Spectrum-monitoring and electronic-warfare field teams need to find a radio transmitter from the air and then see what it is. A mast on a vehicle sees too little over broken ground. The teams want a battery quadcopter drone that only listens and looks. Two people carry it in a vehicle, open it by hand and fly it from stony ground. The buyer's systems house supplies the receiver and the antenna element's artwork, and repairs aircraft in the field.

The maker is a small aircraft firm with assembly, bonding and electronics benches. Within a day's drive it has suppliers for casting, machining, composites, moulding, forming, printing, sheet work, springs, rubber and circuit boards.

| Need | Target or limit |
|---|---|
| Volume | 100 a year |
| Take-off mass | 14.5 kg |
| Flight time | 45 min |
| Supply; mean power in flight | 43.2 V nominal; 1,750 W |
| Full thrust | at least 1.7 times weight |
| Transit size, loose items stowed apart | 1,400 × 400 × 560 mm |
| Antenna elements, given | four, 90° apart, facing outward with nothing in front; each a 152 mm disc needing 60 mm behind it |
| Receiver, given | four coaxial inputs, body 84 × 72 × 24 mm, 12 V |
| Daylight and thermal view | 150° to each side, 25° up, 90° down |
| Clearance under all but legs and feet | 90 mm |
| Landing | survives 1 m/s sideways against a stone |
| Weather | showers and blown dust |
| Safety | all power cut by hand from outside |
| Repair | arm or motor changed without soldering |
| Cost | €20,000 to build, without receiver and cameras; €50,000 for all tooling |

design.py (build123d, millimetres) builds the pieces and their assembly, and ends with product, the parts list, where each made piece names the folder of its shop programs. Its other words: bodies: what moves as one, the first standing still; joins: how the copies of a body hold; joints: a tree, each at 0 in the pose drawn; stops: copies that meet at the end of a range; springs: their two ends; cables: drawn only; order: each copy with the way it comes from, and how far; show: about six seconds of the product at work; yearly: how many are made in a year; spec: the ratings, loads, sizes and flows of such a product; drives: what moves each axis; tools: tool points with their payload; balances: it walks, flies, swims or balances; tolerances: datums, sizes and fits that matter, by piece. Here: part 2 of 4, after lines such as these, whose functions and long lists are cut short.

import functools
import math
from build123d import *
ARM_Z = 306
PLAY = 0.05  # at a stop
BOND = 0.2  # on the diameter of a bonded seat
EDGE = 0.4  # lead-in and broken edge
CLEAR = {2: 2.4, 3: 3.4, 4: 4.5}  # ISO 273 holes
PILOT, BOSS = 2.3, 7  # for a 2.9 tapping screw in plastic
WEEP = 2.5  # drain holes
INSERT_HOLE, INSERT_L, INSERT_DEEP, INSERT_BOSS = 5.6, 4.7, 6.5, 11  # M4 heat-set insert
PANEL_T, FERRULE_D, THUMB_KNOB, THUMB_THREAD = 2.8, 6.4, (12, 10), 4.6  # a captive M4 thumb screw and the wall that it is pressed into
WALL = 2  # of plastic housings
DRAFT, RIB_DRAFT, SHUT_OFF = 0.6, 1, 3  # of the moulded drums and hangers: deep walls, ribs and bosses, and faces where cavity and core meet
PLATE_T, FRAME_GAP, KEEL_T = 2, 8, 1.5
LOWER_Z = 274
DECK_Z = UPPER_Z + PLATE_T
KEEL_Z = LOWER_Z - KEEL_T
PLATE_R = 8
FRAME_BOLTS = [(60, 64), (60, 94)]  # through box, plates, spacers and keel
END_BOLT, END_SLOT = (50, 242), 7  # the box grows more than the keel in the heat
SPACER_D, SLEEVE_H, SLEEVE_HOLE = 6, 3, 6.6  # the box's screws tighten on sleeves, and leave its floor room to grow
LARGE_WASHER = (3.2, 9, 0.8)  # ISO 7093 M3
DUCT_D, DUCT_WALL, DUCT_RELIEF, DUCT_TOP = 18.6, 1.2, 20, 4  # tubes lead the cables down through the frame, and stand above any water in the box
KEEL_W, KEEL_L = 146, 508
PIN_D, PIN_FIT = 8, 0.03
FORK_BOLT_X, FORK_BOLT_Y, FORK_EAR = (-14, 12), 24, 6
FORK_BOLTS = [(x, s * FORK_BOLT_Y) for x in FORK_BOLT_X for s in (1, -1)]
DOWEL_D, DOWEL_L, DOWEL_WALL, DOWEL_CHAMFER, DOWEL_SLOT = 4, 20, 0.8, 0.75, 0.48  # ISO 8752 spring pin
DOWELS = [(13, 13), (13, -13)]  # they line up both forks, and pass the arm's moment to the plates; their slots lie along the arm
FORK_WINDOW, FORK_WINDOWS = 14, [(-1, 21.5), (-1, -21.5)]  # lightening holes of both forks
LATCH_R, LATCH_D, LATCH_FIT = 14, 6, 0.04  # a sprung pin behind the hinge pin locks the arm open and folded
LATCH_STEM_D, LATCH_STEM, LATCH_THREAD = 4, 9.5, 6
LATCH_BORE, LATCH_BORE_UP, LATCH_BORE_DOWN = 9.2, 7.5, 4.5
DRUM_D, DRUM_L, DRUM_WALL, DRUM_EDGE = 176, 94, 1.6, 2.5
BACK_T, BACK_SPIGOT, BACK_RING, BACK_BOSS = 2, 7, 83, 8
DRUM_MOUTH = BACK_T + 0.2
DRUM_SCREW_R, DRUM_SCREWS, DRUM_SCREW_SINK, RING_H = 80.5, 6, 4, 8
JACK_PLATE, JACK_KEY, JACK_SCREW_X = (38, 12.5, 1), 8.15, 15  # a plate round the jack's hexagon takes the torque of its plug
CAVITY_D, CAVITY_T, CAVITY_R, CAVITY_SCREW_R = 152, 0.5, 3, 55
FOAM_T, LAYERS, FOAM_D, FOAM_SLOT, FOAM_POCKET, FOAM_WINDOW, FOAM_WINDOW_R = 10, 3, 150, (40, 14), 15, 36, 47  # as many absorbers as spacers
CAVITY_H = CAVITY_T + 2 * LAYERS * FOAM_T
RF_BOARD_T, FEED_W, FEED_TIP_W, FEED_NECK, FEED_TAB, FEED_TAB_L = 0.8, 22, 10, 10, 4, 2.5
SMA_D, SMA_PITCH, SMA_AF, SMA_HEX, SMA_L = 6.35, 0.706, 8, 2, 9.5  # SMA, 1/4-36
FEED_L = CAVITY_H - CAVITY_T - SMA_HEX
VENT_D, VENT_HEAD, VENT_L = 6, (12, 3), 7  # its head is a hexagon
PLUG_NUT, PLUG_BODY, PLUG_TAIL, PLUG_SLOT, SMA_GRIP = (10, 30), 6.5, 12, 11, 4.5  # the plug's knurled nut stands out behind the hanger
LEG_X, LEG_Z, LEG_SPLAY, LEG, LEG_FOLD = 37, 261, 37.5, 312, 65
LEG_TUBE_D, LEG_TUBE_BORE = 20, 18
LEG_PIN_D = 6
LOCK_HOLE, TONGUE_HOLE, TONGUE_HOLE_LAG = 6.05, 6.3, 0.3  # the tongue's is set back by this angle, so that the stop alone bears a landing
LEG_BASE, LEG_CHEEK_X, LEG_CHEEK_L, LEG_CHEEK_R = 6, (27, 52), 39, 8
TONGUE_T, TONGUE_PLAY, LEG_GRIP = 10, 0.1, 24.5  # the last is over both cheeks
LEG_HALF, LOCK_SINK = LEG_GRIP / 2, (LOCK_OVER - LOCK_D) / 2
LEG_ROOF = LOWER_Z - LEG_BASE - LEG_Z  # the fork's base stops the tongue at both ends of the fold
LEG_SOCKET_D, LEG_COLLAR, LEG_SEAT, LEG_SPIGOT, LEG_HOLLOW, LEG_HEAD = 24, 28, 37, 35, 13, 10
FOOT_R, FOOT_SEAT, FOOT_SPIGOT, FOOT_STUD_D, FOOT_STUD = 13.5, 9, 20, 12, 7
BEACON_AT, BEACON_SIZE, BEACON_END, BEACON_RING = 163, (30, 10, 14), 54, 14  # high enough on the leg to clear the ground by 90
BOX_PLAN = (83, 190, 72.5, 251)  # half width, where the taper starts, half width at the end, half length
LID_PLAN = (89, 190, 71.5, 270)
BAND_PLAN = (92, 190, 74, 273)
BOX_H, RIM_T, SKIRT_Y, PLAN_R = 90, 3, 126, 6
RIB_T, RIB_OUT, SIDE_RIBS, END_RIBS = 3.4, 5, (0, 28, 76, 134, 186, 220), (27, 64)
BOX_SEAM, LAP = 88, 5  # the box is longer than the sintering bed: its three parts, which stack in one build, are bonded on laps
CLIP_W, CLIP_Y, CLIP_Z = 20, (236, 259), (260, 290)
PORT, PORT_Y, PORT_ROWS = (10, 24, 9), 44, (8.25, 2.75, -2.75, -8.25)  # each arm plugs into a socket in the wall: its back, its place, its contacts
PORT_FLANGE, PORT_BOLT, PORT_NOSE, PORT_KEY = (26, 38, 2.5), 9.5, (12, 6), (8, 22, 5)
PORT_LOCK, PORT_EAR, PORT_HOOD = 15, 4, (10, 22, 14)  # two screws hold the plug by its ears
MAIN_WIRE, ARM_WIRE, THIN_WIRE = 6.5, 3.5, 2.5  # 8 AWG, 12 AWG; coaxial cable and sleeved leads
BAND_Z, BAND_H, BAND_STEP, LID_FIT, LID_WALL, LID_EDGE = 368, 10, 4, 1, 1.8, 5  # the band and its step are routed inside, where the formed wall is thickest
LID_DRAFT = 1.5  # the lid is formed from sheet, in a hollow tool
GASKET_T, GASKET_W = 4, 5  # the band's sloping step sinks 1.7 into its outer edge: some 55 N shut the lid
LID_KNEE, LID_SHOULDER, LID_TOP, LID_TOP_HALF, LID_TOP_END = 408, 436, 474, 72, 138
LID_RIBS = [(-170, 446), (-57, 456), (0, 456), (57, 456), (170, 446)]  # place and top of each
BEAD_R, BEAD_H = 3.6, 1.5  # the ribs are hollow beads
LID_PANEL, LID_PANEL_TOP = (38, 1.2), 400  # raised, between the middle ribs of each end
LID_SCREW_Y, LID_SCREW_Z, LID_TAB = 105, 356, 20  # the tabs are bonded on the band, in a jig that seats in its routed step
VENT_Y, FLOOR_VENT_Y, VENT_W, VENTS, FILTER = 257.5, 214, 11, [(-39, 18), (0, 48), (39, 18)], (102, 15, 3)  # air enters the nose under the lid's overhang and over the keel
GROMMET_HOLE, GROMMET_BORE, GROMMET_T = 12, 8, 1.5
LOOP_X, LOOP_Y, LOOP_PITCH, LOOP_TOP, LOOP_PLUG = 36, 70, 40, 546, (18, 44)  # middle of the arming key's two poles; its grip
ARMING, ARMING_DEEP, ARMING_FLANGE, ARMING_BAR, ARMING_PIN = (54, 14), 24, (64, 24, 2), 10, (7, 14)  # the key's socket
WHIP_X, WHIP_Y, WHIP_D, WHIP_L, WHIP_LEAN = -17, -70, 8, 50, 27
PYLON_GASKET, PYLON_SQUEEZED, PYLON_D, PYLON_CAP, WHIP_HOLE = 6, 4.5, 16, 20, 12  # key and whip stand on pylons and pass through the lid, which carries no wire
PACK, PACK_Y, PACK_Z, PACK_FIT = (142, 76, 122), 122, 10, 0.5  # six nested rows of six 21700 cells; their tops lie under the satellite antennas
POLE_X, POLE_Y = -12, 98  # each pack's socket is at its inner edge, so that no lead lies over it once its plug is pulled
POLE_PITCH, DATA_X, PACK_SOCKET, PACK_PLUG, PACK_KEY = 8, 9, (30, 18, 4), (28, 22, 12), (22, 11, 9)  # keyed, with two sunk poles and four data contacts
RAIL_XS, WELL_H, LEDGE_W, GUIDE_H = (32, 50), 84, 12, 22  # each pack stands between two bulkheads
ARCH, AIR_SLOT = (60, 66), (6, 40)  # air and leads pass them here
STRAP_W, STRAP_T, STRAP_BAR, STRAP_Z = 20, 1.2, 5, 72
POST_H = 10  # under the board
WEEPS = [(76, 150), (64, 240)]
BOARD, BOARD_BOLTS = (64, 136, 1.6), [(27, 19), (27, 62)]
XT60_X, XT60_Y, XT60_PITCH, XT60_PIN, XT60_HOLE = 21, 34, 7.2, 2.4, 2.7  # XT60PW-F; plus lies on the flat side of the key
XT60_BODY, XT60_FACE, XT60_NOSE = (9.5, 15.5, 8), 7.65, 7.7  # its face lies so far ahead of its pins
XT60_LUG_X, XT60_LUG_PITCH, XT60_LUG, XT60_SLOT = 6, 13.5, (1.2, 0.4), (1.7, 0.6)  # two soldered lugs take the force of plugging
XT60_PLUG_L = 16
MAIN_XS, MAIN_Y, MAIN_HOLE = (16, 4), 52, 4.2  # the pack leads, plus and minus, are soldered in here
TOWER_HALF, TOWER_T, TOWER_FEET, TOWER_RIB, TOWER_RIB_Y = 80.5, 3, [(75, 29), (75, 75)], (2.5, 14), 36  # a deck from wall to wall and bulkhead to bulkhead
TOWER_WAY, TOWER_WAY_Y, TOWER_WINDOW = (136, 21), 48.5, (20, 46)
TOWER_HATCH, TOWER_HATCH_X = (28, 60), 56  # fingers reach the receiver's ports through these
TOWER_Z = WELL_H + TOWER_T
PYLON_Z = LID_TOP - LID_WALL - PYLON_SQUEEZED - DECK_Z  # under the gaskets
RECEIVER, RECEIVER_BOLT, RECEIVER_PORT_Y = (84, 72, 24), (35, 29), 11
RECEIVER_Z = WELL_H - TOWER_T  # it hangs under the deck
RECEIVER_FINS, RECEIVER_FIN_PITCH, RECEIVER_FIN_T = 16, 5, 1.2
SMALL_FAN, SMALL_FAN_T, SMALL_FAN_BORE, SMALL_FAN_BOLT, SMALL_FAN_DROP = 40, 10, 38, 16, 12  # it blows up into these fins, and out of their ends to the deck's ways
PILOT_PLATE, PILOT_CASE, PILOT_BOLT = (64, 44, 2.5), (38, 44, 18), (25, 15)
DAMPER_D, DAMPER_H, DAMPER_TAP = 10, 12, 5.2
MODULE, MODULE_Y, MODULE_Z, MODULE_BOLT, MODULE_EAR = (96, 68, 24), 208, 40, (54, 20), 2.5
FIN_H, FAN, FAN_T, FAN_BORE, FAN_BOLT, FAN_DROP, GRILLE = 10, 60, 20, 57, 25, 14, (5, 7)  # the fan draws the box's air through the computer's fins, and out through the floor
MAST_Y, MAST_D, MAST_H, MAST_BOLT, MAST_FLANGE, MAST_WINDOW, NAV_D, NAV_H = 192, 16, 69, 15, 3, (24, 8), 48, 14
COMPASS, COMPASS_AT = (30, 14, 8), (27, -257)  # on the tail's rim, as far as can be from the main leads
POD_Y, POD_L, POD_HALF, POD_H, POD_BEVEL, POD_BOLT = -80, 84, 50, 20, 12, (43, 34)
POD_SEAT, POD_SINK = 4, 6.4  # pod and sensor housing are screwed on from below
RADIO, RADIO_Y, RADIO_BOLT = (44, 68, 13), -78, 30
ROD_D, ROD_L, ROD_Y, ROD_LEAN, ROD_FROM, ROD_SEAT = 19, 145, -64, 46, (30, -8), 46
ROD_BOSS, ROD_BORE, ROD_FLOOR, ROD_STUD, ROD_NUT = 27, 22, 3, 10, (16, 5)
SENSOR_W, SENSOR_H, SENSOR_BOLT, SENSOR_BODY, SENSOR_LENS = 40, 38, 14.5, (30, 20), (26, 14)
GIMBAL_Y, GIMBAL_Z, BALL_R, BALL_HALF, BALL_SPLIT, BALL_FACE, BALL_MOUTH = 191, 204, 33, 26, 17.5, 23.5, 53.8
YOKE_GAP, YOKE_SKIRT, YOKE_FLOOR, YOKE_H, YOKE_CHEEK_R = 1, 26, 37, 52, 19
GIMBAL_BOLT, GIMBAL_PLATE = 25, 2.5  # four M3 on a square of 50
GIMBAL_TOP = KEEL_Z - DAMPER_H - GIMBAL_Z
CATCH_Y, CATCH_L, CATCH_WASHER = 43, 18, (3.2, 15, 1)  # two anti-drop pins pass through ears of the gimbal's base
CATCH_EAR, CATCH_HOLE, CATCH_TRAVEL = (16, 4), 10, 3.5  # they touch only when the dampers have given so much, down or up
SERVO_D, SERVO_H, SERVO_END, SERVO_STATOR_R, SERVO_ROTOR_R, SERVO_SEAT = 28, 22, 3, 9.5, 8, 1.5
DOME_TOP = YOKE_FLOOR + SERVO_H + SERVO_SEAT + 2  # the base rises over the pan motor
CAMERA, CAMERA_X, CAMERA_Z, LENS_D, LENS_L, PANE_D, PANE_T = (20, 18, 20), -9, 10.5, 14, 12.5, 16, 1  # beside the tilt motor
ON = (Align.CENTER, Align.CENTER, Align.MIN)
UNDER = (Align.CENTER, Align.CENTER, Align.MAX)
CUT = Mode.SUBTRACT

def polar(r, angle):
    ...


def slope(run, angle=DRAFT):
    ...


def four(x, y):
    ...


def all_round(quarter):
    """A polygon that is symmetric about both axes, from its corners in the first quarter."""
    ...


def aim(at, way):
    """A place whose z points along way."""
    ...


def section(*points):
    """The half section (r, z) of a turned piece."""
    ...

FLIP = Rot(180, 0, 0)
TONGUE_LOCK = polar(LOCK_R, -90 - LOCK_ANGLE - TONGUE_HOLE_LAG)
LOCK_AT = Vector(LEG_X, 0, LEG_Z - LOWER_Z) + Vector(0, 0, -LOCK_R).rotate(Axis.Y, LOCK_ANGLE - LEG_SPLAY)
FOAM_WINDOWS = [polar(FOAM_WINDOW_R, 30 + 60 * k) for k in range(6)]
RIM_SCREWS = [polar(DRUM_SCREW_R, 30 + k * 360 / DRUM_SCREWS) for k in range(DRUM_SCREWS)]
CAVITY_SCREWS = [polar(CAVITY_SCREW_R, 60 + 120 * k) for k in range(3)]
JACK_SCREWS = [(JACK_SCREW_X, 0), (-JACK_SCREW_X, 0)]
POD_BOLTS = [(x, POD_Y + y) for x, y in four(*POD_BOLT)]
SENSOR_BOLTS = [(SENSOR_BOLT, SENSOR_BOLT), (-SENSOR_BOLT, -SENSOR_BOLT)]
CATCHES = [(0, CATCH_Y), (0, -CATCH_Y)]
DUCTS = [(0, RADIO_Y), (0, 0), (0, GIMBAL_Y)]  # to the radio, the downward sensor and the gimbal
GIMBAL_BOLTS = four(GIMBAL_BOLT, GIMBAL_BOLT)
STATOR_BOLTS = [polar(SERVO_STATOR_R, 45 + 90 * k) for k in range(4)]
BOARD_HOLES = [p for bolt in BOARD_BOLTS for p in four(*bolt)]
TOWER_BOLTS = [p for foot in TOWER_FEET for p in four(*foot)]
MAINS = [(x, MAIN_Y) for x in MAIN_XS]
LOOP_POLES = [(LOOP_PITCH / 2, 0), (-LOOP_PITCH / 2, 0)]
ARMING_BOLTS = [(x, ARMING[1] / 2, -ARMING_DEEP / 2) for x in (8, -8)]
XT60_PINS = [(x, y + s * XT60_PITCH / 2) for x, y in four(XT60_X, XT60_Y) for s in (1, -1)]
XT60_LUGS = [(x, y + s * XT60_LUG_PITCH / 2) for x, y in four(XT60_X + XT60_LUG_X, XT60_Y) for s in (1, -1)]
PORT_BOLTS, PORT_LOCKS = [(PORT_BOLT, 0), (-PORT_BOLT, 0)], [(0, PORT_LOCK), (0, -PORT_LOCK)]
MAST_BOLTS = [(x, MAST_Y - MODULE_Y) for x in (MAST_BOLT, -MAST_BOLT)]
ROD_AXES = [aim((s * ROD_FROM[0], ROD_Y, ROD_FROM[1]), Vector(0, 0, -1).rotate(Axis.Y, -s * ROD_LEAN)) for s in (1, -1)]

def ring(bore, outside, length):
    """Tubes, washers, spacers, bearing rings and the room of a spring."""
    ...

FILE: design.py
def make_drum_ring():
    """Bonded into the shell's mouth: it takes the screws and closes the O-ring's groove"""
    r = DRUM_D / 2 - DRUM_WALL - slope(BACK_SPIGOT - DRUM_MOUTH) - BOND / 2
    with BuildPart() as hoop:
        with BuildSketch():
            Circle(r)
            Circle(r - WALL, mode=CUT)
            with PolarLocations(DRUM_SCREW_R, DRUM_SCREWS, 30):
                Circle(3.2)
                Rectangle(r - DRUM_SCREW_R - 1, 3, align=(Align.MIN, Align.CENTER))
        extrude(amount=RING_H, taper=DRAFT)
        with Locations(*RIM_SCREWS):
            Hole(PILOT / 2)
    return hoop.part


def make_antenna_cavity():
    with BuildPart() as cavity:
        Cylinder(CAVITY_D / 2, CAVITY_H, align=ON)
        fillet(cavity.edges().group_by(Axis.Z)[0], CAVITY_R + CAVITY_T)
        offset(amount=-CAVITY_T, openings=cavity.faces().sort_by(Axis.Z)[-1])
        Hole(3.25)
        with Locations(*CAVITY_SCREWS, *JACK_SCREWS):
            Hole(1.6)
    return cavity.part


def make_jack_lock_plate():
    with BuildPart() as plate:
        with BuildSketch():
            SlotOverall(*JACK_PLATE[:2])
            RegularPolygon(JACK_KEY / 2, 6, major_radius=False, mode=CUT)
            with Locations(*JACK_SCREWS):
                Circle(1.6, mode=CUT)
        extrude(amount=JACK_PLATE[2])
    return plate.part


def foam_disc(holes, d):
    with BuildPart() as disc:
        with BuildSketch():
            Circle(FOAM_D / 2)
            SlotOverall(*FOAM_SLOT, mode=CUT)
            with Locations(*holes):
                Circle(d / 2, mode=CUT)
        extrude(amount=FOAM_T)
    return disc.part


def make_absorber():
    """Carbon-loaded, lossy foam: it takes up the spiral's backward wave. The spacers above it are plain foam."""
    return foam_disc(CAVITY_SCREWS, FOAM_POCKET)


def make_foam_spacer():
    return foam_disc(FOAM_WINDOWS, FOAM_WINDOW)


def make_antenna_board():
    with BuildPart() as board:
        with BuildSketch():
            Circle(CAVITY_D / 2)
            SlotOverall(FEED_TAB + 1.6, 1.2, mode=CUT)
        extrude(amount=RF_BOARD_T)
    return board.part


FEED_OUTLINE = [(FEED_W / 2, 0), (FEED_W / 2, FEED_NECK), (FEED_TIP_W / 2, FEED_L - FEED_NECK), (FEED_TIP_W / 2, FEED_L), (FEED_TAB / 2, FEED_L), (FEED_TAB / 2, FEED_L + FEED_TAB_L)]


def make_feed_board():
    with BuildPart() as board:
        with BuildSketch():
            Polygon(*FEED_OUTLINE, *[(-x, y) for x, y in reversed(FEED_OUTLINE)], align=None)
        extrude(amount=RF_BOARD_T)
    return board.part


def make_sma_jack():
    with BuildPart() as jack:
        with BuildSketch():
            RegularPolygon(SMA_AF / 2, 6, major_radius=False)
        extrude(amount=SMA_HEX)
        Cylinder(SMA_D / 2, SMA_L, align=UNDER)
        with Locations((0, 0, SMA_HEX)):
            Box(SMA_D, 3, 4, align=ON)  # the legs straddle the feed board
            Box(SMA_D, RF_BOARD_T + 0.04, 4, align=ON, mode=CUT)
    return jack.part


def make_sma_plug():
    wide, long = PLUG_NUT
    with BuildPart() as plug:
        Cylinder(wide / 2, long, align=UNDER)
        with Locations((0, 0, -long)):
            with PolarLocations(wide / 2, 16):
                Box(0.5, 0.5, long / 2, rotation=(0, 0, 45), mode=CUT)
            Box(PLUG_BODY, PLUG_BODY, PLUG_BODY, align=UNDER)
        Hole(SMA_D / 2, SMA_GRIP)
        with Locations(aim((0, 0, -long - PLUG_BODY / 2), (-1, 0, 0))):
            Cylinder(2.2, PLUG_TAIL, align=ON)
    return plug.part


def make_drum_vent():
    with BuildPart() as vent:
        with BuildSketch():
            RegularPolygon(VENT_HEAD[0] / 2, 6, major_radius=False)
        extrude(amount=VENT_HEAD[1] - 1)
        Cylinder(VENT_HEAD[0] / 2 - 1.5, VENT_HEAD[1], align=ON)  # the cap over its membrane
        chamfer(vent.edges().group_by(Axis.Z)[-1], EDGE)
        Cylinder(VENT_D / 2, VENT_L, align=UNDER)
        with Locations((0, 0, 1)):
            Cylinder(1.2, VENT_L + 1, align=UNDER, mode=CUT)
    return vent.part


# ---------------------------------------------------------------- Leg
def leg_fork_base():
    left, ear = FORK_BOLT_X[0] - FORK_EAR - 1, FORK_BOLT_Y + FORK_EAR
    with BuildSketch() as base:
        Polygon((left, -ear), (FORK_BOLT_X[1] + FORK_EAR, -ear), (LEG_CHEEK_X[1], -LEG_HALF), (LEG_CHEEK_X[1], LEG_HALF), (FORK_BOLT_X[1] + FORK_EAR, ear), (left, ear), align=None)
        fillet([v for v in base.vertices() if v.X < LEG_CHEEK_X[0]], FORK_EAR - 1)
    return base.sketch


def leg_cheek():
    """Seen from the side."""
    with BuildSketch(Plane.XZ) as cheek:
        with Locations((LEG_CHEEK_X[0], 0)):
            Rectangle(LEG_CHEEK_X[1] - LEG_CHEEK_X[0], LEG_CHEEK_L, align=(Align.MIN, Align.MAX))
        fillet(cheek.vertices().group_by(Axis.Y)[0], LEG_CHEEK_R)
    return cheek.sketch


def make_leg_fork():
    base, cheek = leg_fork_base(), leg_cheek()
    with BuildPart() as fork:
        extrude(base, LEG_BASE, dir=(0, 0, -1))
        extrude(cheek, LEG_HALF, both=True)
        with Locations((LEG_X, 0, -LEG_BASE)):
            Box(LEG_CHEEK_L, TONGUE_T + 2 * TONGUE_PLAY, LEG_CHEEK_L, align=UNDER, mode=CUT)
        with Locations(*FORK_BOLTS):
            Hole(2, LEG_BASE)
        with Locations(*DOWELS):
            Hole(DOWEL_D / 2, LEG_BASE)
        with Locations(*FORK_WINDOWS):
            Hole(FORK_WINDOW / 2, LEG_BASE)
        Hole(PIN_D / 2 + 0.15, LEG_BASE)
        with Locations((-LATCH_R, 0)):
            CounterBoreHole(LATCH_STEM_D / 2 + 0.15, LATCH_BORE / 2, LATCH_BORE_DOWN, LEG_BASE)
        with Locations(aim((LEG_X, -LEG_HALF, LEG_Z - LOWER_Z), (0, -1, 0))):
            CounterSinkHole(LEG_PIN_D / 2, LEG_PIN_D / 2 + EDGE, counter_sink_angle=90)
        with Locations(aim((LOCK_AT.X, -LEG_HALF, LOCK_AT.Z), (0, -1, 0))):
            CounterSinkHole(LOCK_HOLE / 2, LOCK_HOLE / 2 + EDGE, LEG_GRIP, 90)
    return fork.part


def tongue_outline():
    """Seen from the side: two flats, which meet the fork when the leg is down, without play, and when it is folded."""
    r, wide = LEG_ROOF - PLAY, LEG_SOCKET_D / 2 + 1
    flats = [(polar(high, 90 - lean), math.tan(math.radians(lean))) for high, lean in ((LEG_ROOF, LEG_SPLAY), (r, LEG_SPLAY - LEG_FOLD))]
    (outer, _), (inner, _) = flats
    ends = [(x, z - slope * (x - x0)) for x, ((x0, z), slope) in zip((wide, -wide), flats)]
    with BuildSketch(Plane.XZ) as outline:
        with BuildLine():
            Polyline(inner, ends[1], (-wide, -LEG), (wide, -LEG), ends[0], outer)
            RadiusArc(outer, inner, -r)
        make_face()
    return outline.sketch


def make_leg_socket():
    r, spigot, end, roof = LEG_SOCKET_D / 2, (LEG_TUBE_BORE - BOND) / 2, -LEG_SEAT - LEG_SPIGOT, tongue_outline()
    half = section((0, LEG_HEAD), (r, LEG_HEAD), (r, 2 - LEG_SEAT), (LEG_TUBE_D / 2, -LEG_SEAT), (spigot, -LEG_SEAT), (spigot, end + 1), (spigot - 1, end),
                   (LEG_HOLLOW / 2, end), (LEG_HOLLOW / 2, -LEG_SEAT), (0, -LEG_SEAT))
    with BuildPart() as socket:
        revolve(half, Axis.Z)
        extrude(roof, LEG_SOCKET_D, both=True, mode=Mode.INTERSECT)
        with Locations(*[(0, s * (TONGUE_T + LEG_SOCKET_D) / 2, -LEG_COLLAR) for s in (1, -1)]):
            Box(2 * LEG_SOCKET_D, LEG_SOCKET_D, 2 * LEG_COLLAR, align=ON, mode=CUT)
        with Locations(Plane.XZ):
            Cylinder(LEG_PIN_D / 2, LEG_SOCKET_D, mode=CUT)
            with Locations(TONGUE_LOCK):
                Cylinder(TONGUE_HOLE / 2, LEG_SOCKET_D, mode=CUT)
    return socket.part


def make_foot():
    spigot, top = (LEG_TUBE_BORE - BOND) / 2, FOOT_SEAT + FOOT_SPIGOT
    seat = (math.sqrt(FOOT_R ** 2 - FOOT_SEAT ** 2), FOOT_SEAT)
    with BuildPart() as foot:
        with BuildSketch(Plane.XZ):
            with BuildLine():
                Polyline(seat, (spigot, FOOT_SEAT), (spigot, top - 1), (spigot - 1, top), (FOOT_STUD_D / 2, top), (FOOT_STUD_D / 2, 0), (FOOT_R, 0))
                RadiusArc((FOOT_R, 0), seat, -FOOT_R)
            make_face()
        revolve(axis=Axis.Z)
    return foot.part


def make_foot_pad():
    with BuildPart() as pad:
        Sphere(FOOT_R)
        split(bisect_by=Plane.XY, keep=Keep.BOTTOM)
        Cylinder(FOOT_STUD_D / 2 - 0.05, FOOT_STUD, align=ON)
        with Locations((0, 0, FOOT_STUD)):
            Cone(2.5, 3, 2 * FOOT_STUD, align=UNDER, mode=CUT)
    return pad.part


def make_beacon_holder():
    long, wide, high = BEACON_SIZE
    far = (Align.MIN, Align.CENTER, Align.CENTER)
    with BuildPart() as holder:
        Cylinder(LEG_TUBE_D / 2 + 1.6, BEACON_RING)
        with Locations((-BEACON_END, 0, 0)):
            Box(BEACON_END, wide - 2, high - 6, align=far)
            Box(long + WALL, wide + 2 * WALL, high + 2 * WALL, align=far)
            Box(long, wide + 0.3, high + 0.3, align=far, mode=CUT)
        Cylinder(LEG_TUBE_D / 2 + 0.15, BEACON_RING, mode=CUT)
    return holder.part


def make_beacon():
    with BuildPart() as beacon:
        Box(*BEACON_SIZE, align=(Align.MIN, Align.CENTER, Align.CENTER))
        fillet(beacon.edges().filter_by(Axis.X), 1)
    return beacon.part


# ---------------------------------------------------------------- Box and lid
def plan(sizes, inset=0):
    half, start, end_half, end = sizes
    with BuildSketch() as outline:
        Polygon(*all_round([(half, start), (end_half, end)]), align=None)
        fillet(outline.vertices().filter_by_position(Axis.Y, -start - 1, start + 1), 30)
        fillet([v for v in outline.vertices() if abs(v.Y) > end - 1], PLAN_R)
        if inset:
            offset(amount=-inset, kind=Kind.INTERSECTION)
    return outline.sketch


def slab(sizes, inset, start, end, taper=0):
    """The plan between two heights."""
    face = plan(sizes, inset).faces()[0]
    with BuildPart() as body:
        extrude(Pos(0, 0, start) * (face if face.normal_at().Z > 0 else -face), end - start, taper=taper)
    return body.part


def span(start, end):
    """All that lies between two values of y."""
    with BuildPart() as room:
        with Locations((0, (start + end) / 2)):
            Box(4 * BAND_PLAN[0], end - start, 4 * LID_TOP)
    return room.part


RIM_INSET = LID_WALL + LID_FIT
PORTS = [Plane((side * BOX_PLAN[0], end * PORT_Y, ARM_Z - DECK_Z), x_dir=(0, side, 0), z_dir=(side, 0, 0)).location for side, end in four(1, 1)]
LID_SCREWS = [aim((x, y, LID_SCREW_Z), (x, 0, 0)) for x, y in four(BAND_PLAN[0] - 0.1, LID_SCREW_Y)]
STRAP_X = PACK[0] / 2 + STRAP_T + STRAP_BAR / 2


@functools.cache
def box_shell():
    """Floor, ribbed walls, rim and skirt of the whole box."""
    half, end, skirt, under_rim = BOX_PLAN[0], BOX_PLAN[3], LOWER_Z - DECK_Z, BOX_H - RIM_T
    outer, flange = slab(BOX_PLAN, 0, skirt, BOX_H), slab(BAND_PLAN, RIM_INSET, under_rim, BOX_H)
    room, under = slab(BOX_PLAN, WALL, WALL, BOX_H), slab(BOX_PLAN, WALL, skirt, 0)
    belt = (plan(BOX_PLAN, -RIB_OUT) & plan(BAND_PLAN, RIM_INSET + 0.3)) - plan(BOX_PLAN, 2 * WALL)
    with BuildPart() as shell:
        add([outer, flange])
        with BuildSketch(Plane.XY.offset(skirt)):
            with Locations(*[(0, s * y) for y in SIDE_RIBS for s in (1, -1)]):
                Rectangle(4 * half, RIB_T)
            with Locations(*[p for x in END_RIBS for p in four(x, end)]):
                Rectangle(RIB_T, 4 * RIB_OUT)
            add(belt, mode=Mode.INTERSECT)
        extrude(amount=under_rim - skirt, dir=(0, 0, 1))
        add([room, under], mode=CUT)
        Box(4 * half, 2 * SKIRT_Y, -skirt, align=UNDER, mode=CUT)  # the skirt stops short of the frame
        with Locations(*[p for at in WEEPS for p in four(*at)]):
            Cylinder(WEEP / 2, WALL, align=ON, mode=CUT)
    return shell.part


def duct(clear):
    """A tube from so far above the keel's underside to a grommet's seat over the floor, and its bore."""
    low, bore = KEEL_Z + clear - DECK_Z, DUCT_D / 2 - DUCT_WALL
    halves = (section((0, low), (DUCT_D / 2, low), (DUCT_D / 2, DUCT_TOP), (0, DUCT_TOP)),
              section((0, low), (bore, low), (bore, DUCT_TOP - GROMMET_T), (GROMMET_HOLE / 2, DUCT_TOP - GROMMET_T), (GROMMET_HOLE / 2, DUCT_TOP), (0, DUCT_TOP)))
    return [revolve(half, Axis.Z) for half in halves]


INNER, WELL, GUIDE = BOX_PLAN[0] - WALL, PACK[1] / 2 + PACK_FIT, PACK[0] / 2 + PACK_FIT
STANDING = (Align.CENTER, Align.MIN)


def bulkhead(y):
    with BuildPart() as wall:
        with BuildSketch(Plane.XZ.offset(-y)):
            with Locations((0, WALL)):
                Rectangle(2 * INNER, WELL_H - WALL, align=STANDING)
                RectangleRounded(ARCH[0], 2 * ARCH[1], PLATE_R, mode=CUT)
            with Locations(*[(s * sum(RAIL_XS) / 2, WALL) for s in (1, -1)]):
                Rectangle(RAIL_XS[1] - RAIL_XS[0] - WALL, PACK_Z - WALL, align=STANDING, mode=CUT)
            with Locations(*[(s * (INNER + GUIDE) / 2, WELL_H / 2) for s in (1, -1)]):
                SlotOverall(AIR_SLOT[1], AIR_SLOT[0], rotation=90, mode=CUT)
        extrude(amount=WALL / 2, both=True)
    return wall.part


def make_box():
    """The middle of the box, which holds the board and the tower."""
    shell, middle, (tube, bore) = box_shell(), span(-BOX_SEAM, BOX_SEAM), duct(0.5)
    bulkheads = [bulkhead(s * (PACK_Y - WELL - WALL / 2)) for s in (1, -1)]
    with BuildPart() as box:
        add(shell)
        add(middle, mode=Mode.INTERSECT)
        for start, long, gap in ((BOX_SEAM - WALL, WALL, 0), (BOX_SEAM, LAP, BOND / 2)):  # the laps of nose and tail
            with BuildSketch(*[Plane((0, s * start, 0), x_dir=(-s, 0, 0), z_dir=(0, s, 0)) for s in (1, -1)]):
                with Locations((0, WALL + gap)):
                    Rectangle(2 * (INNER - gap), WELL_H - WALL - gap, align=STANDING)
                with Locations((0, 2 * WALL)):
                    Rectangle(2 * (INNER - WALL), WELL_H, align=STANDING, mode=CUT)
                with Locations(*[(s * FRAME_BOLTS[1][0], 0) for s in (1, -1)]):  # room for the sleeves' seats, and for water to pass
                    Rectangle(2 * LARGE_WASHER[1], WELL_H, align=STANDING, mode=CUT)
            extrude(amount=long)
        with Locations(*PORTS):  # the arms' sockets; their leads' plugs pass these ports
            Box(PORT[0] + 0.6, PORT[1] + 0.6, WALL, align=UNDER, mode=CUT)
            with Locations(*PORT_BOLTS):
                Cylinder(BOSS / 2, PORT[2], align=UNDER)
                Cylinder(PILOT / 2, PORT[2] - 1, align=UNDER, mode=CUT)
        # bulkheads, with the ledges and bosses of the tower
        add(bulkheads)
        with Locations(*[(0, s * (PACK_Y - WELL - LEDGE_W / 2), WELL_H) for s in (1, -1)]):
            Box(2 * INNER, LEDGE_W, WALL, align=UNDER)
        with Locations(*[(x, y, WELL_H) for x, y in TOWER_BOLTS]):
            Box(2 * (INNER - TOWER_FEET[0][0]), BOSS + 1, POST_H, align=UNDER)
            Hole(PILOT / 2, POST_H)
        # on the floor: seats of the sleeves, posts of the board and the ducts
        with Locations(*four(*FRAME_BOLTS[0])):
            Cylinder(LARGE_WASHER[1] / 2 + 1, SLEEVE_H, align=ON)
            Hole(SLEEVE_HOLE / 2, SLEEVE_H)
        with Locations(*[(x, y, POST_H) for x, y in BOARD_HOLES]):
            Cylinder(BOSS / 2, POST_H - WALL, align=UNDER)
            Cylinder(PILOT / 2, POST_H - 1.4, align=UNDER, mode=CUT)
        with Locations(*DUCTS[:2]):
            add(tube)
            add(bore, mode=CUT)
    return box.part


@functools.cache
def box_end():
    """What nose and tail share: the well of a pack, the pedestal of a module, and the bosses of lid and clips."""
    shell, end, walls, skirt = box_shell(), span(BOX_SEAM, BAND_PLAN[3]), slab(BOX_PLAN, WALL / 2, 0, BOX_H), LOWER_Z - DECK_Z
    (across, along), wall = MODULE_BOLT, bulkhead(PACK_Y + WELL + WALL / 2)
    with BuildPart() as part:
        with Locations(*[Pos(0, MODULE_Y, MODULE_Z) * Rot(0, 0, turn) * Pos(across, 0) for turn in (0, 180)]):
            Box(WALL, 2 * along, MODULE_Z - POST_H, align=UNDER)
            with Locations((0, along), (0, -along)):
                Box(across, WALL, MODULE_Z - WALL, align=(Align.MIN, Align.CENTER, Align.MAX))
                Cylinder(BOSS / 2, MODULE_Z - WALL, align=UNDER)
                Cylinder(PILOT / 2, POST_H, align=UNDER, mode=CUT)
        add(walls, mode=Mode.INTERSECT)
        add(shell)
        add(end, mode=Mode.INTERSECT)
        # the well: bulkhead, rails, side guides and the bars of the strap
        add(wall)
        with Locations(*[(s * x, PACK_Y, WALL) for x in RAIL_XS for s in (1, -1)]):
            Box(WALL, 2 * (PACK_Y - BOX_SEAM - LAP - 1), PACK_Z - WALL, align=ON)
        with Locations(*[(x, PACK_Y + y, z) for x, y in four((INNER + GUIDE) / 2, STRAP_W / 2 + WALL) for z in (WALL, WELL_H - GUIDE_H)]):
            Box(INNER - GUIDE, WALL, GUIDE_H, align=ON)
        with Locations(*[aim((s * STRAP_X, PACK_Y, STRAP_Z), (0, 1, 0)) for s in (1, -1)]):
            Cylinder(STRAP_BAR / 2, STRAP_W + 2 * WALL)
        with Locations(*[Pos(0, 0, -DECK_Z) * place for place in LID_SCREWS[:2]]):
            Cylinder(INSERT_BOSS / 2, BAND_PLAN[0] - BOX_PLAN[0] + 1, align=UNDER)
            Cylinder(INSERT_HOLE / 2, INSERT_DEEP, align=UNDER, mode=CUT)
        with Locations(*four(*FRAME_BOLTS[1])[:2]):
            Cylinder(LARGE_WASHER[1] / 2 + 1, SLEEVE_H, align=ON)
            Hole(SLEEVE_HOLE / 2, SLEEVE_H)
        with Locations(*four(*END_BOLT)[:2]):
            Cylinder(BOSS / 2, -skirt, align=UNDER)
            Cylinder(PILOT / 2, -skirt, align=UNDER, mode=CUT)
    return part.part


def make_box_nose():
    end, (tube, bore) = box_end(), duct(CATCH_TRAVEL + 2)
    with BuildPart() as nose:
        add(end)
        for y, z, thick in ((VENT_Y, BOX_H, RIM_T), (FLOOR_VENT_Y, WALL, WALL)):
            with BuildSketch(Plane.XY.offset(z)):
                for x, long in VENTS:
                    with Locations((x, y)):
                        RectangleRounded(long, VENT_W, WALL)
            extrude(amount=-thick, mode=CUT)
        with Locations(DUCTS[2]):
            add(tube)
            add(bore, mode=CUT)
    return nose.part

def make_box_tail():
    """Drawn at the front and turned round. A collar leads the fan's air to the grille."""
    end, (slot, pitch) = box_end(), GRILLE
    with BuildPart() as tail:
        add(end)
        with BuildSketch(Plane((0, MODULE_Y, WALL))):
            Circle(FAN_BORE / 2 + WALL)
            Circle(FAN_BORE / 2, mode=CUT)
        extrude(amount=MODULE_Z - FAN_DROP - FAN_T - WALL - 0.5)
        with BuildSketch(Plane((0, MODULE_Y, WALL))):
            with GridLocations(pitch, 0, FAN_BORE // pitch, 1):
                Rectangle(slot, FAN_BORE)
            Circle(FAN_BORE / 2 - 0.5, mode=Mode.INTERSECT)
        extrude(amount=-WALL, mode=CUT)
    return tail.part


def make_box_clip():
    """Hooks round the keel's end; its origin is its screw, under the keel."""
    (near, far), (low, high) = [y - END_BOLT[1] for y in CLIP_Y], [z - KEEL_Z for z in CLIP_Z]
    edge, wall = KEEL_L / 2 + 1.5 - END_BOLT[1], BOX_PLAN[3] + 0.5 - END_BOLT[1]
    with BuildPart() as clip_part:
        with BuildSketch(Plane.YZ):
            Polygon((near, 0), (near, low + 5), (near + 5, low), (far - 2, low), (far, low + 2), (far, high - 4), (far - 4, high), (wall, high),
                    (wall, KEEL_T + 0.3), (edge, KEEL_T + 0.3), (edge, 0), align=None)
        extrude(amount=CLIP_W / 2, both=True)
        with Locations(Pos(0, 0, low) * FLIP):
            CounterBoreHole(1.6, 3.2, -low - WALL, -low)
    return clip_part.part


def lid_body(inset):
    """The lid above its band: the plan, with sloped ends and chamfered shoulders."""
    half, end, start = LID_PLAN[0], LID_PLAN[3], BAND_Z
    with BuildPart() as body:
        with BuildSketch(Plane.XY.offset(start)):
            Polygon(*all_round([LID_PLAN[:2], LID_PLAN[2:]]), align=None)
            if inset:
                offset(amount=-inset, kind=Kind.INTERSECTION)
        extrude(amount=LID_TOP - start - inset, taper=LID_DRAFT)
        for plane, (low, knee), top in ((Plane.YZ, (end, LID_KNEE), LID_TOP_END), (Plane.XZ, (half, LID_SHOULDER), LID_TOP_HALF)):
            run, rise = low - top, LID_TOP - knee
            with BuildSketch(plane):
                Polygon((low + 2 * run, knee - 2 * rise), (top - run / 2, LID_TOP + rise / 2), (run / 2 - top, LID_TOP + rise / 2), (-low - 2 * run, knee - 2 * rise), align=None)
                if inset:
                    offset(amount=-inset, kind=Kind.INTERSECTION)
            extrude(amount=2 * end, both=True, mode=Mode.INTERSECT)
        fillet([e for e in body.edges() if e.center().Z > start + 1], LID_EDGE - inset)
    return body.part


def bead(*points):
    """A rod along straight runs, round at its bends and its far end."""
    with BuildPart() as rod:
        for start, end in zip(points, points[1:]):
            with Locations(aim(start, Vector(end) - Vector(start))):
                Cylinder(BEAD_R, math.dist(start, end), align=ON)
            with Locations(aim(end, Vector(end) - Vector(start))):
                Sphere(BEAD_R)
    return rod.part


def lid_beads(inset):
    """They rise from the band: on the sides over the shoulders, on the ends up to the knee. Inside, where no tool presses, they are shallower."""
    sunk, foot, head = BEAD_R - BEAD_H + 1.3 * inset, BAND_Z + BAND_H / 2, LID_KNEE - BEAD_R
    draft, lean = slope(1, LID_DRAFT), (LID_PLAN[0] - LID_TOP_HALF) / (LID_TOP - LID_SHOULDER)

    def wall(size, z):
        return size - sunk - draft * (z - BAND_Z)

    def shoulder(z):
        return LID_PLAN[0] - sunk * math.hypot(1, lean) - lean * (z - LID_SHOULDER)

    bend = LID_SHOULDER + (shoulder(LID_SHOULDER) - wall(LID_PLAN[0], LID_SHOULDER)) / (lean - draft)
    side = [(wall(LID_PLAN[0], foot), foot), (shoulder(bend), bend)]
    return ([bead(*[(s * x, y, z) for x, z in (*side, (shoulder(top), top))]) for s in (1, -1) for y, top in LID_RIBS]
            + [bead(*[(x, s * wall(LID_PLAN[3], z), z) for z in (foot, head)]) for rib in END_RIBS for x, s in four(rib, 1)])


def lid_panels(inset):
    (wide, high), foot = LID_PANEL, BAND_Z + BAND_H / 2
    with BuildPart() as panels:
        with BuildSketch(Plane.XY.offset(foot)):
            RectangleRounded(wide - 2 * inset, 2 * (LID_PLAN[3] + high - inset), LID_EDGE - inset)
        extrude(amount=LID_PANEL_TOP - foot - inset, taper=LID_DRAFT)
        fillet(panels.edges().group_by(Axis.Z)[-1], BEAD_R - inset)
    return panels.part


def lid_form(inset):
    """All that lies under the lid's outer face or, with an inset, under its inner one, whose band is routed and has no draft."""
    top, draft = BAND_Z + BAND_H - slope(inset, 22.5), 0 if inset else LID_DRAFT
    band, body, beads, panels = slab(BAND_PLAN, inset, BAND_Z, top, draft), lid_body(inset), lid_beads(inset), lid_panels(inset)
    step = [Pos(0, 0, top + run) * plan(BAND_PLAN, inset + slope(top - BAND_Z, draft) + run) for run in (0, BAND_STEP)]  # it slopes by 45 degrees
    with BuildPart() as form:
        add(band)
        loft([sketch.faces()[0] for sketch in step], ruled=True)
        add([body, panels, *beads])
    return form.part


LID_HOLES = [(WHIP_X, WHIP_Y, WHIP_HOLE), *[(LOOP_X + x, LOOP_Y, ARMING[1] + 2) for x, _ in LOOP_POLES]]


def make_lid():
    outer, room = lid_form(0), lid_form(LID_WALL)
    with BuildPart() as lid:
        add(outer)
        add(room, mode=CUT)
        for x, y, d in LID_HOLES:
            with Locations((x, y, LID_TOP)):
                Hole(d / 2, 2 * LID_WALL)
    return lid.part


def make_lid_tab():
    """Its origin is its screw; its upper part lies on the drafted band."""
    edge, top = BAND_Z - LID_SCREW_Z, BAND_Z + BAND_H - LID_SCREW_Z
    with BuildPart() as tab:
        with BuildSketch(Plane.YZ):
            Circle(LID_TAB / 2)
            Rectangle(LID_TAB, top, align=(Align.CENTER, Align.MIN))
            Circle(FERRULE_D / 2, mode=CUT)
        extrude(amount=PANEL_T)
        with BuildSketch(Plane.XZ):
            Polygon((0, edge), (0, top), (-slope(top - edge, LID_DRAFT), top), align=None)
        extrude(amount=LID_TAB / 2, both=True)
    return tab.part


def make_lid_gasket():
    strip = plan(BAND_PLAN, RIM_INSET) - offset(plan(BAND_PLAN, RIM_INSET), -GASKET_W)
    with BuildPart() as gasket:
        extrude(strip, GASKET_T, dir=(0, 0, 1))
    return gasket.part


def make_air_filter():
    with BuildPart() as pad:
        with BuildSketch():
            RectangleRounded(*FILTER[:2], 2)
        extrude(amount=FILTER[2])
    return pad.part


def make_socket_gasket():
    with BuildPart() as gasket:
        with BuildSketch():
            RectangleRounded(*ARMING_FLANGE[:2], 4)
            with Locations(*LOOP_POLES):
                Circle(ARMING[1] / 2, mode=CUT)
        extrude(amount=PYLON_GASKET)
    return gasket.part


def make_whip_gasket():
    return ring(WHIP_HOLE, PYLON_CAP, PYLON_GASKET)


ARMING_NOSE = PYLON_SQUEEZED + LID_WALL + 2


def make_arming_socket():
    """Its origin is on its flange. Both contacts lie at the bottom of their holes, out of a finger's reach."""
    with BuildPart() as socket:
        with BuildSketch():
            RectangleRounded(*ARMING, 3)
        extrude(amount=-ARMING_DEEP)
        with Locations(*LOOP_POLES):
            Cylinder(ARMING[1] / 2, ARMING_NOSE, align=ON)
        with BuildSketch():
            RectangleRounded(*ARMING_FLANGE[:2], 4)
        extrude(amount=-ARMING_FLANGE[2])
        with Locations(*[(x, y, ARMING_NOSE) for x, y in LOOP_POLES]):
            CounterSinkHole(ARMING_PIN[0] / 2, ARMING_PIN[0] / 2 + 0.5, ARMING_PIN[1] + 1, 90)
        with Locations(*[aim(at, (0, 1, 0)) for at in ARMING_BOLTS]):
            Hole(1.5, ARMING[1] / 2)
    return socket.part


def make_arming_plug():
    """A key that comes right off: its two pins are joined by the red loop and nothing else, so that it is dead in the hand."""
    with BuildPart() as plug:
        with Locations(LOOP_POLES[1]):
            Cylinder(LOOP_PLUG[0] / 2, LOOP_PLUG[1], align=ON)
        chamfer(plug.edges().group_by(Axis.Z)[-1], 4)
        with BuildSketch():
            RectangleRounded(*ARMING, 3)
        extrude(amount=ARMING_BAR)
        with Locations(*LOOP_POLES):
            Cylinder(ARMING_PIN[0] / 2 + 0.02, ARMING_PIN[1], align=UNDER)
    return plug.part


def make_grommet():
    bore, seat = GROMMET_BORE / 2, GROMMET_HOLE / 2
    half = section((bore, 2), (seat + 2, 2), (seat + 2, 0), (seat, 0), (seat, -GROMMET_T), (seat + 1, -GROMMET_T), (seat + 1, -0.8 - GROMMET_T),
                   (seat - 0.2, -2 - GROMMET_T), (bore, -2 - GROMMET_T))
    with BuildPart() as grommet:
        revolve(half, Axis.Z)
    return grommet.part


def port_key(grow):
    """A corner is cut, so that the arm's plug goes in one way only."""
    w, h = PORT_KEY[0] / 2 + grow, PORT_KEY[1] / 2 + grow
    with BuildSketch() as key:
        Polygon((-w, -h), (w, -h), (w, h), (2 - w, h), (-w, h - 2), align=None)
    return key.sketch


def make_arm_socket():
    """Its origin is on the box's wall. The gaskets under its flange and in its mouth are left out"""
    (wide, high), mouth = PORT_NOSE, port_key(0)
    with BuildPart() as socket:
        with BuildSketch():
            RectangleRounded(*PORT_FLANGE[:2], 3)
            with Locations(*PORT_BOLTS):
                Circle(1.6, mode=CUT)
        extrude(amount=PORT_FLANGE[2])
        Box(wide, PORT_FLANGE[1], high, align=ON)
        Box(*PORT, align=UNDER)
        extrude(Pos(0, 0, high) * mouth, PORT_KEY[2] + 0.5, dir=(0, 0, -1), mode=CUT)
        with Locations(*[(x, y, high) for x, y in PORT_LOCKS]):
            Hole(1.5, PORT_KEY[2])
    return socket.part


def make_arm_plug():
    nose = port_key(-0.1)
    with BuildPart() as plug:
        Box(*PORT_HOOD, align=ON)
        chamfer(plug.edges().group_by(Axis.Z)[-1], 1)
        with BuildSketch():
            RectangleRounded(PORT_NOSE[0], PORT_FLANGE[1], 3)
            with Locations(*PORT_LOCKS):
                Circle(CLEAR[3] / 2, mode=CUT)
        extrude(amount=PORT_EAR)
        extrude(nose, PORT_KEY[2], dir=(0, 0, -1))
    return plug.part


def make_whip_socket():
    with BuildPart() as jack:
        with BuildSketch():
            RegularPolygon(SMA_AF / 2, 6, major_radius=False)
        extrude(amount=-SMA_HEX)
        Cylinder(SMA_D / 2, SMA_L, align=ON)
        Cylinder(2.2, PLUG_TAIL, align=UNDER)
    return jack.part


def make_whip():
    """Swivelled upright, it passes through its hole when the lid is lifted."""
    with BuildPart() as whip:
        Cylinder(WHIP_D / 2 + 1, WHIP_D, align=ON)
        with Locations(Pos(0, 0, WHIP_D - 1.5) * Rot(0, -WHIP_LEAN, 0)):
            Cone(WHIP_D / 2, WHIP_D / 2 - 0.5, WHIP_L, align=ON)
        Cylinder(SMA_D / 2, SMA_GRIP, align=ON, mode=CUT)
    return whip.part


# ---------------------------------------------------------------- Supply and electronics
def pack_key(grow):
    """The mouth of the pack's socket: a corner is cut, so that the plug goes in one way only."""
    w, h = PACK_KEY[0] / 2 + grow, PACK_KEY[1] / 2 + grow
    with BuildSketch() as key:
        Polygon((-w, -h), (w, -h), (w, h), (3 - w, h), (-w, h - 3), align=None)
    return key.sketch


def make_battery():
    top, mouth = Pos(POLE_X, POLE_Y - PACK_Y, PACK[2] + PACK_SOCKET[2]), pack_key(0)
    with BuildPart() as pack:
        Box(*PACK, align=ON)
        fillet(pack.edges(), 4)
        with Locations(top):
            Box(*PACK_SOCKET, align=UNDER)
        extrude(top * mouth, PACK_KEY[2] + 1, dir=(0, 0, -1), mode=CUT)
    return pack.part


def make_pack_plug():
    """The keyed nose shrouds its contacts; its latch is left out"""
    nose = pack_key(0.02)
    with BuildPart() as plug:
        Box(*PACK_PLUG, align=ON)
        chamfer(plug.edges().group_by(Axis.Z)[-1], 1.5)
        extrude(nose, PACK_KEY[2], dir=(0, 0, -1))
        with Locations((POLE_PITCH / 2, 0, -PACK_KEY[2]), (-POLE_PITCH / 2, 0, -PACK_KEY[2])):
            Cylinder(3, PACK_KEY[2], align=ON, mode=CUT)
        with Locations(*[(x, y, -PACK_KEY[2]) for x, y in four(DATA_X, 2)]):
            Cylinder(0.6, PACK_KEY[2], align=ON, mode=CUT)
    return plug.part


def make_battery_strap():
    """Over the middle of the pack and round the bar on either side, where it is closed on itself."""
    top = PACK_Z + PACK[2]
    with BuildPart() as strap:
        with BuildSketch(Plane.XZ):
            with Locations((0, STRAP_Z)):
                RectangleRounded(PACK[0] + 2 * STRAP_T, 2 * (top - STRAP_Z + STRAP_T), 4 + STRAP_T)
                RectangleRounded(PACK[0], 2 * (top - STRAP_Z), 4, mode=CUT)
                Rectangle(2 * PACK[0], top, align=(Align.CENTER, Align.MAX), mode=CUT)
            with Locations((STRAP_X, STRAP_Z), (-STRAP_X, STRAP_Z)):
                Circle(STRAP_BAR / 2 + STRAP_T)
                Circle(STRAP_BAR / 2, mode=CUT)
        extrude(amount=STRAP_W / 2, both=True)
    return strap.part


def make_power_board():
    with BuildPart() as board:
        with BuildSketch():
            RectangleRounded(*BOARD[:2], 3)
            with Locations(*BOARD_HOLES):
                Circle(1.6, mode=CUT)
            with Locations(*XT60_PINS):
                Circle(XT60_HOLE / 2, mode=CUT)
            with Locations(*XT60_LUGS):
                SlotOverall(*XT60_SLOT, mode=CUT)
            with Locations(*MAINS):
                Circle(MAIN_HOLE / 2, mode=CUT)
        extrude(amount=BOARD[2])
    return board.part


def xt60_key(inset):
    """The keyed mouth of an XT60: two corners are cut on the side of its minus."""
    w, h = XT60_BODY[1] / 2 - inset, XT60_BODY[2] / 2 - inset
    with BuildSketch(Plane.YZ.offset(XT60_FACE)) as key:
        with Locations((0, XT60_BODY[2] / 2)):
            Polygon((w, h), (2 - w, h), (-w, h - 2), (-w, 2 - h), (2 - w, -h), (w, -h), align=None)
    return key.sketch


def make_xt60_socket():
    nose = xt60_key(0.8)
    with BuildPart() as socket:
        with Locations((XT60_FACE, 0)):
            Box(*XT60_BODY, align=(Align.MAX, Align.CENTER, Align.MIN))
        extrude(nose, XT60_NOSE, dir=(1, 0, 0))
        with Locations((0, XT60_PITCH / 2), (0, -XT60_PITCH / 2)):
            Cylinder(XT60_PIN / 2, 3, align=UNDER)
        with Locations((XT60_LUG_X, XT60_LUG_PITCH / 2), (XT60_LUG_X, -XT60_LUG_PITCH / 2)):
            Box(*XT60_LUG, 3, align=UNDER)
    return socket.part


def make_xt60_plug():
    body, mouth = xt60_key(0), xt60_key(0.82)
    with BuildPart() as plug:
        extrude(body, XT60_PLUG_L, dir=(1, 0, 0))
        extrude(mouth, XT60_NOSE + 0.3, dir=(1, 0, 0), mode=CUT)
    return plug.part


def make_avionics_tower():
    """A ribbed deck, with a channel for the arming socket and a tube for the whip's."""
    (long, wide), channel_top, eye = ARMING, PYLON_Z - ARMING_FLANGE[2], MAIN_XS[0] - MAIN_XS[1]
    with BuildPart() as tower:
        with BuildSketch(Plane.XY.offset(WELL_H)):
            RectangleRounded(2 * TOWER_HALF, 2 * TOWER_HALF, WALL)
            with Locations((0, TOWER_WAY_Y), (0, -TOWER_WAY_Y)):
                RectangleRounded(*TOWER_WAY, 4, mode=CUT)
            RectangleRounded(*TOWER_WINDOW, 4, mode=CUT)
            with Locations((TOWER_HATCH_X, 0), (-TOWER_HATCH_X, 0)):
                RectangleRounded(*TOWER_HATCH, 4, mode=CUT)
            with Locations(*MAINS):
                with Locations((0, 2)):
                    Rectangle(eye, eye + 2)
                Circle(MAIN_WIRE / 2 + 0.1, mode=CUT)
                Rectangle(MAIN_WIRE - 1, eye, align=(Align.CENTER, Align.MAX), mode=CUT)
        extrude(amount=TOWER_T)
        with Locations((0, TOWER_RIB_Y, TOWER_Z), (0, -TOWER_RIB_Y, TOWER_Z)):
            Box(2 * TOWER_HALF, *TOWER_RIB, align=ON)
        with Locations(*[(x, y, TOWER_Z) for x, y in four(*RECEIVER_BOLT)]):
            Cylinder(DAMPER_D / 2, TOWER_Z - RECEIVER_Z, align=UNDER)
            CounterBoreHole(CLEAR[3] / 2, POD_SINK / 2, TOWER_T, TOWER_Z - RECEIVER_Z)
        with Locations(*[(x, y, TOWER_Z) for x, y in TOWER_BOLTS + four(*PILOT_BOLT)]):
            Hole(CLEAR[3] / 2, TOWER_T)
        with BuildSketch(Plane((LOOP_X, LOOP_Y, TOWER_Z))):
            Rectangle(long + 0.6 + 2 * WALL, wide + 2 * WALL)
            with Locations((0, -WALL / 2)):
                Rectangle(long + 0.6, wide + WALL, mode=CUT)
        extrude(amount=channel_top - TOWER_Z)
        with Locations(Pos(LOOP_X, LOOP_Y, PYLON_Z)):
            with Locations(*[aim(at, (0, 1, 0)) for at in ARMING_BOLTS]):
                Cylinder(CLEAR[3] / 2, WALL, align=ON, mode=CUT)
        with Locations((WHIP_X, WHIP_Y, PYLON_Z)):
            Cylinder(PYLON_D / 2, PYLON_Z - TOWER_Z, align=UNDER)
            Cylinder(PYLON_CAP / 2, WALL, align=UNDER)
            Hole(SMA_D / 2 + 0.15, WALL)
        with Locations((WHIP_X, WHIP_Y, WELL_H)):
            Cylinder(PYLON_D / 2 - WALL, PYLON_Z - WALL - WELL_H, align=ON, mode=CUT)
        with BuildSketch(Plane.XZ.offset(-WHIP_Y)):
            with Locations((WHIP_X, TOWER_Z + DAMPER_H + PILOT_CASE[2])):
                SlotOverall(*MAST_WINDOW, rotation=90)
        extrude(amount=-PYLON_D / 2, mode=CUT)
    return tower.part


def make_receiver():
    with BuildPart() as case:
        Box(*RECEIVER, align=ON)
        fillet(case.edges().filter_by(Axis.Z), 3)
        with Locations(*[aim((x, y, RECEIVER[2] / 2), (x, 0, 0)) for x, y in four(RECEIVER[0] / 2, RECEIVER_PORT_Y)]):
            Cylinder(SMA_AF / 2, 10, align=ON)
        with Locations(*four(*RECEIVER_BOLT)):
            Cylinder(1.5, 6, align=ON, mode=CUT)
        with Locations((0, 0, RECEIVER[2])):
            with GridLocations(RECEIVER_FIN_PITCH, 0, RECEIVER_FINS, 1):
                Box(RECEIVER_FIN_T, RECEIVER[1] - 6, FIN_H, align=ON)
            with Locations(*four(SMALL_FAN_BOLT, SMALL_FAN_BOLT)):
                Cylinder(2.8, SMALL_FAN_DROP, align=ON)
                Cylinder(1.5, SMALL_FAN_DROP, align=ON, mode=CUT)
    return case.part


def make_flight_controller():
    with BuildPart() as case:
        Box(*PILOT_PLATE, align=ON)
        with Locations((0, 0, PILOT_PLATE[2])):
            Box(*PILOT_CASE, align=ON)
        chamfer(case.edges().group_by(Axis.Z)[-1], 2)
        with Locations(*four(*PILOT_BOLT)):
            Hole(CLEAR[3] / 2)
    return case.part


def damper(tapped):
    with BuildPart() as part:
        Cylinder(DAMPER_D / 2, DAMPER_H, align=ON)
        with Locations(FLIP, Pos(0, 0, DAMPER_H)):
            Cylinder(1.5, tapped, align=UNDER, mode=CUT)
    return part.part


def module(fins):
    with BuildPart() as case:
        Box(*MODULE, align=ON)
        fillet(case.edges().filter_by(Axis.Z), 3)
        Box(2 * MODULE_BOLT[0] + 8, 2 * MODULE_BOLT[1] + 10, MODULE_EAR, align=ON)
        with Locations(*four(*MODULE_BOLT)):
            Hole(1.6)
        with Locations(*[(x, y, MODULE[2]) for x, y in MAST_BOLTS]):
            Cylinder(1.5, 6, align=UNDER, mode=CUT)
        if fins:
            with GridLocations(8, 0, 11, 1):
                Box(1.5, MODULE[1] - 6, FIN_H, align=UNDER)
            with Locations(*four(FAN_BOLT, FAN_BOLT)):
                Cylinder(3, FAN_DROP, align=UNDER)
                Cylinder(1.5, FAN_DROP, align=UNDER, mode=CUT)
    return case.part


def make_computer():
    return module(fins=True)


def make_navigation_receiver():
    return module(fins=False)


def fan(size, thick, bore, bolt):
    """Its rotor is drawn fast to its frame"""
    with BuildPart() as part:
        with BuildSketch():
            RectangleRounded(size, size, 4)
            Circle(bore / 2, mode=CUT)
            Circle(size / 4)
            with PolarLocations((size / 4 + bore / 2) / 2, 7):
                Rectangle(size / 4 + 1, 1.2, rotation=20)
            with Locations(*four(bolt, bolt)):
                Circle(1.75, mode=CUT)
        extrude(amount=thick)
    return part.part


def make_compass():
    with BuildPart() as case:
        Box(*COMPASS, align=ON)
        fillet(case.edges().filter_by(Axis.Z), 2)
    return case.part


def make_antenna_mast():
    with BuildPart() as mast:
        Cylinder(MAST_D / 2, MAST_H, align=ON)
        for z, turn in ((0, 0), (MAST_H - MAST_FLANGE, 90)):
            with BuildSketch(Plane.XY.offset(z).rotated((0, 0, turn))):
                SlotOverall(2 * MAST_BOLT + 10, MAST_D + 2)
                with Locations((MAST_BOLT, 0), (-MAST_BOLT, 0)):
                    Circle(CLEAR[3] / 2, mode=CUT)
            extrude(amount=MAST_FLANGE)
        Hole(MAST_D / 2 - WALL)
        with BuildSketch(Plane.XZ):
            with Locations((0, 2 * MAST_FLANGE + MAST_WINDOW[0] / 2)):
                SlotOverall(*MAST_WINDOW, rotation=90)
        extrude(amount=MAST_D / 2, mode=CUT)
    return mast.part


def make_navigation_antenna():
    with BuildPart() as antenna:
        Cylinder(NAV_D / 2, NAV_H, align=ON)
        fillet(antenna.edges().group_by(Axis.Z)[-1], NAV_H / 2)
        with Locations((0, MAST_BOLT), (0, -MAST_BOLT)):
            Cylinder(1.5, 6, align=ON, mode=CUT)
    return antenna.part


# ---------------------------------------------------------------- Under the keel
def pod_body(inset):
    with BuildPart(mode=Mode.PRIVATE) as body:
        with Locations((0, POD_Y)):
            Box(2 * (POD_HALF - inset), POD_L - 2 * inset, POD_H - inset, align=UNDER)
        chamfer(body.edges().filter_by(Axis.Y).group_by(Axis.Z)[0], POD_BEVEL - 0.6 * inset)
    return body.part


def make_radio_pod():
    outer, room, column = pod_body(0), pod_body(WALL), Cylinder(POD_SINK / 2 + WALL + 0.3, POD_H, align=UNDER)
    with BuildPart() as pod:
        add(outer)
        with Locations(*[axis * Pos(0, 0, 10) for axis in ROD_AXES]):
            Cylinder(ROD_BOSS / 2, ROD_SEAT - 10, align=ON)
        add(room, mode=CUT)
        add([outer & Pos(x, y) * column for x, y in POD_BOLTS])
        with Locations(*[Pos(x, y, -POD_H) * FLIP for x, y in POD_BOLTS]):
            CounterBoreHole(CLEAR[3] / 2, POD_SINK / 2, POD_H - POD_SEAT, POD_H)
        with Locations(*ROD_AXES):
            Cylinder(ROD_BORE / 2, ROD_SEAT - ROD_FLOOR - ROD_NUT[1], align=ON, mode=CUT)
            Cylinder(ROD_STUD / 2 + 0.2, ROD_SEAT, align=ON, mode=CUT)
        for axis in ROD_AXES:  # the nut is held by its flats, and the rod screwed in by hand
            with BuildSketch(Plane(axis).offset(ROD_SEAT - ROD_FLOOR)):
                RegularPolygon(ROD_NUT[0] / 2 + 0.25, 6, major_radius=False)
            extrude(amount=-ROD_NUT[1], mode=CUT)
        with Locations((0, POD_Y, WALL - POD_H), *[(axis * Pos(0, 0, ROD_SEAT - ROD_FLOOR - ROD_NUT[1] - WEEP)).position for axis in ROD_AXES]):
            Cylinder(WEEP / 2, ROD_BOSS, align=UNDER, mode=CUT)
        split(bisect_by=Plane.XY, keep=Keep.BOTTOM)
    return pod.part


def make_data_radio():
    with BuildPart() as case:
        Box(*RADIO, align=UNDER)
        fillet(case.edges().filter_by(Axis.Z), 2)
        with Locations((0, RADIO_BOLT), (0, -RADIO_BOLT)):
            Hole(CLEAR[3] / 2)
    return case.part


def make_rod_antenna():
    with BuildPart() as rod:
        Cylinder(ROD_D / 2, ROD_L, align=ON)
        fillet(rod.edges().group_by(Axis.Z)[-1], 1.5)
        Cylinder(ROD_STUD / 2, ROD_STUD, align=UNDER)
    return rod.part


def make_sensor_housing():
    with BuildPart() as housing:
        Box(SENSOR_W, SENSOR_W, SENSOR_H, align=UNDER)
        fillet(housing.edges().filter_by(Axis.Z), 3)
        offset(amount=-WALL, openings=housing.faces().sort_by(Axis.Z)[-1])
        with Locations(*SENSOR_BOLTS):
            Box(POD_SINK + 3, POD_SINK + 3, SENSOR_H - WALL, align=UNDER)
        with Locations(*[Pos(x, y, -SENSOR_H) * FLIP for x, y in SENSOR_BOLTS]):
            CounterBoreHole(CLEAR[3] / 2, POD_SINK / 2, SENSOR_H - POD_SEAT, SENSOR_H)
        Cylinder(SENSOR_BODY[0] / 2 + 0.5, SENSOR_H - WALL, align=UNDER, mode=CUT)
        Hole(SENSOR_LENS[0] / 2 + 0.15)
        with Locations((SENSOR_BOLT, -SENSOR_BOLT), (-SENSOR_BOLT, SENSOR_BOLT)):
            Hole(WEEP / 2)
    return housing.part


def make_downward_sensor():
    with BuildPart() as sensor:
        Cylinder(SENSOR_BODY[0] / 2, SENSOR_BODY[1], align=ON)
        Cylinder(SENSOR_LENS[0] / 2, SENSOR_LENS[1], align=UNDER)
        with Locations(*[(x, 0, -SENSOR_LENS[1]) for x in (6, -6)]):
            Cylinder(4.5, 1, align=ON, mode=CUT)  # camera and range finder
    return sensor.part


# ---------------------------------------------------------------- Gimbal
CHEEK_X = BALL_HALF + YOKE_GAP
TILT_STATOR = Pos(CHEEK_X, 0, 0) * Rot(0, -90, 0)
PAN_STATOR = Pos(0, 0, YOKE_FLOOR + SERVO_H) * FLIP
CAMERAS = [(CAMERA_X, BALL_FACE - PANE_T - 0.5 - LENS_L, s * CAMERA_Z) for s in (1, -1)]


def make_gimbal_base():
    low, seat, (ear, thick) = GIMBAL_TOP - GIMBAL_PLATE, YOKE_FLOOR + SERVO_H, CATCH_EAR
    with BuildPart() as base:
        with BuildSketch(Plane.XY.offset(low)):
            Circle(BALL_R)
            with Locations(*GIMBAL_BOLTS):
                Circle(DAMPER_D / 2 + 1)
                Circle(CLEAR[3] / 2, mode=CUT)
        extrude(amount=GIMBAL_PLATE)
        with BuildSketch(Plane.XY.offset(low)):
            SlotCenterToCenter(2 * CATCH_Y, ear, rotation=90)
        extrude(amount=thick)
        with Locations(*[(x, y, low) for x, y in CATCHES]):  # these bosses meet the keel on a rebound
            Cylinder(ear / 2, GIMBAL_PLATE + DAMPER_H - CATCH_TRAVEL, align=ON)
            Hole(CATCH_HOLE / 2)
        with Locations((0, 0, low)):
            Cylinder(SERVO_D / 2 + 2.5, DOME_TOP - low, align=ON)
            Cylinder(SERVO_D / 2 + 0.25, seat - low, align=ON, mode=CUT)
        Hole(3)
        with Locations(*[(x, y, DOME_TOP) for x, y in STATOR_BOLTS]):
            CounterBoreHole(CLEAR[2] / 2, 2.2, DOME_TOP - seat - SERVO_SEAT)
    return base.part
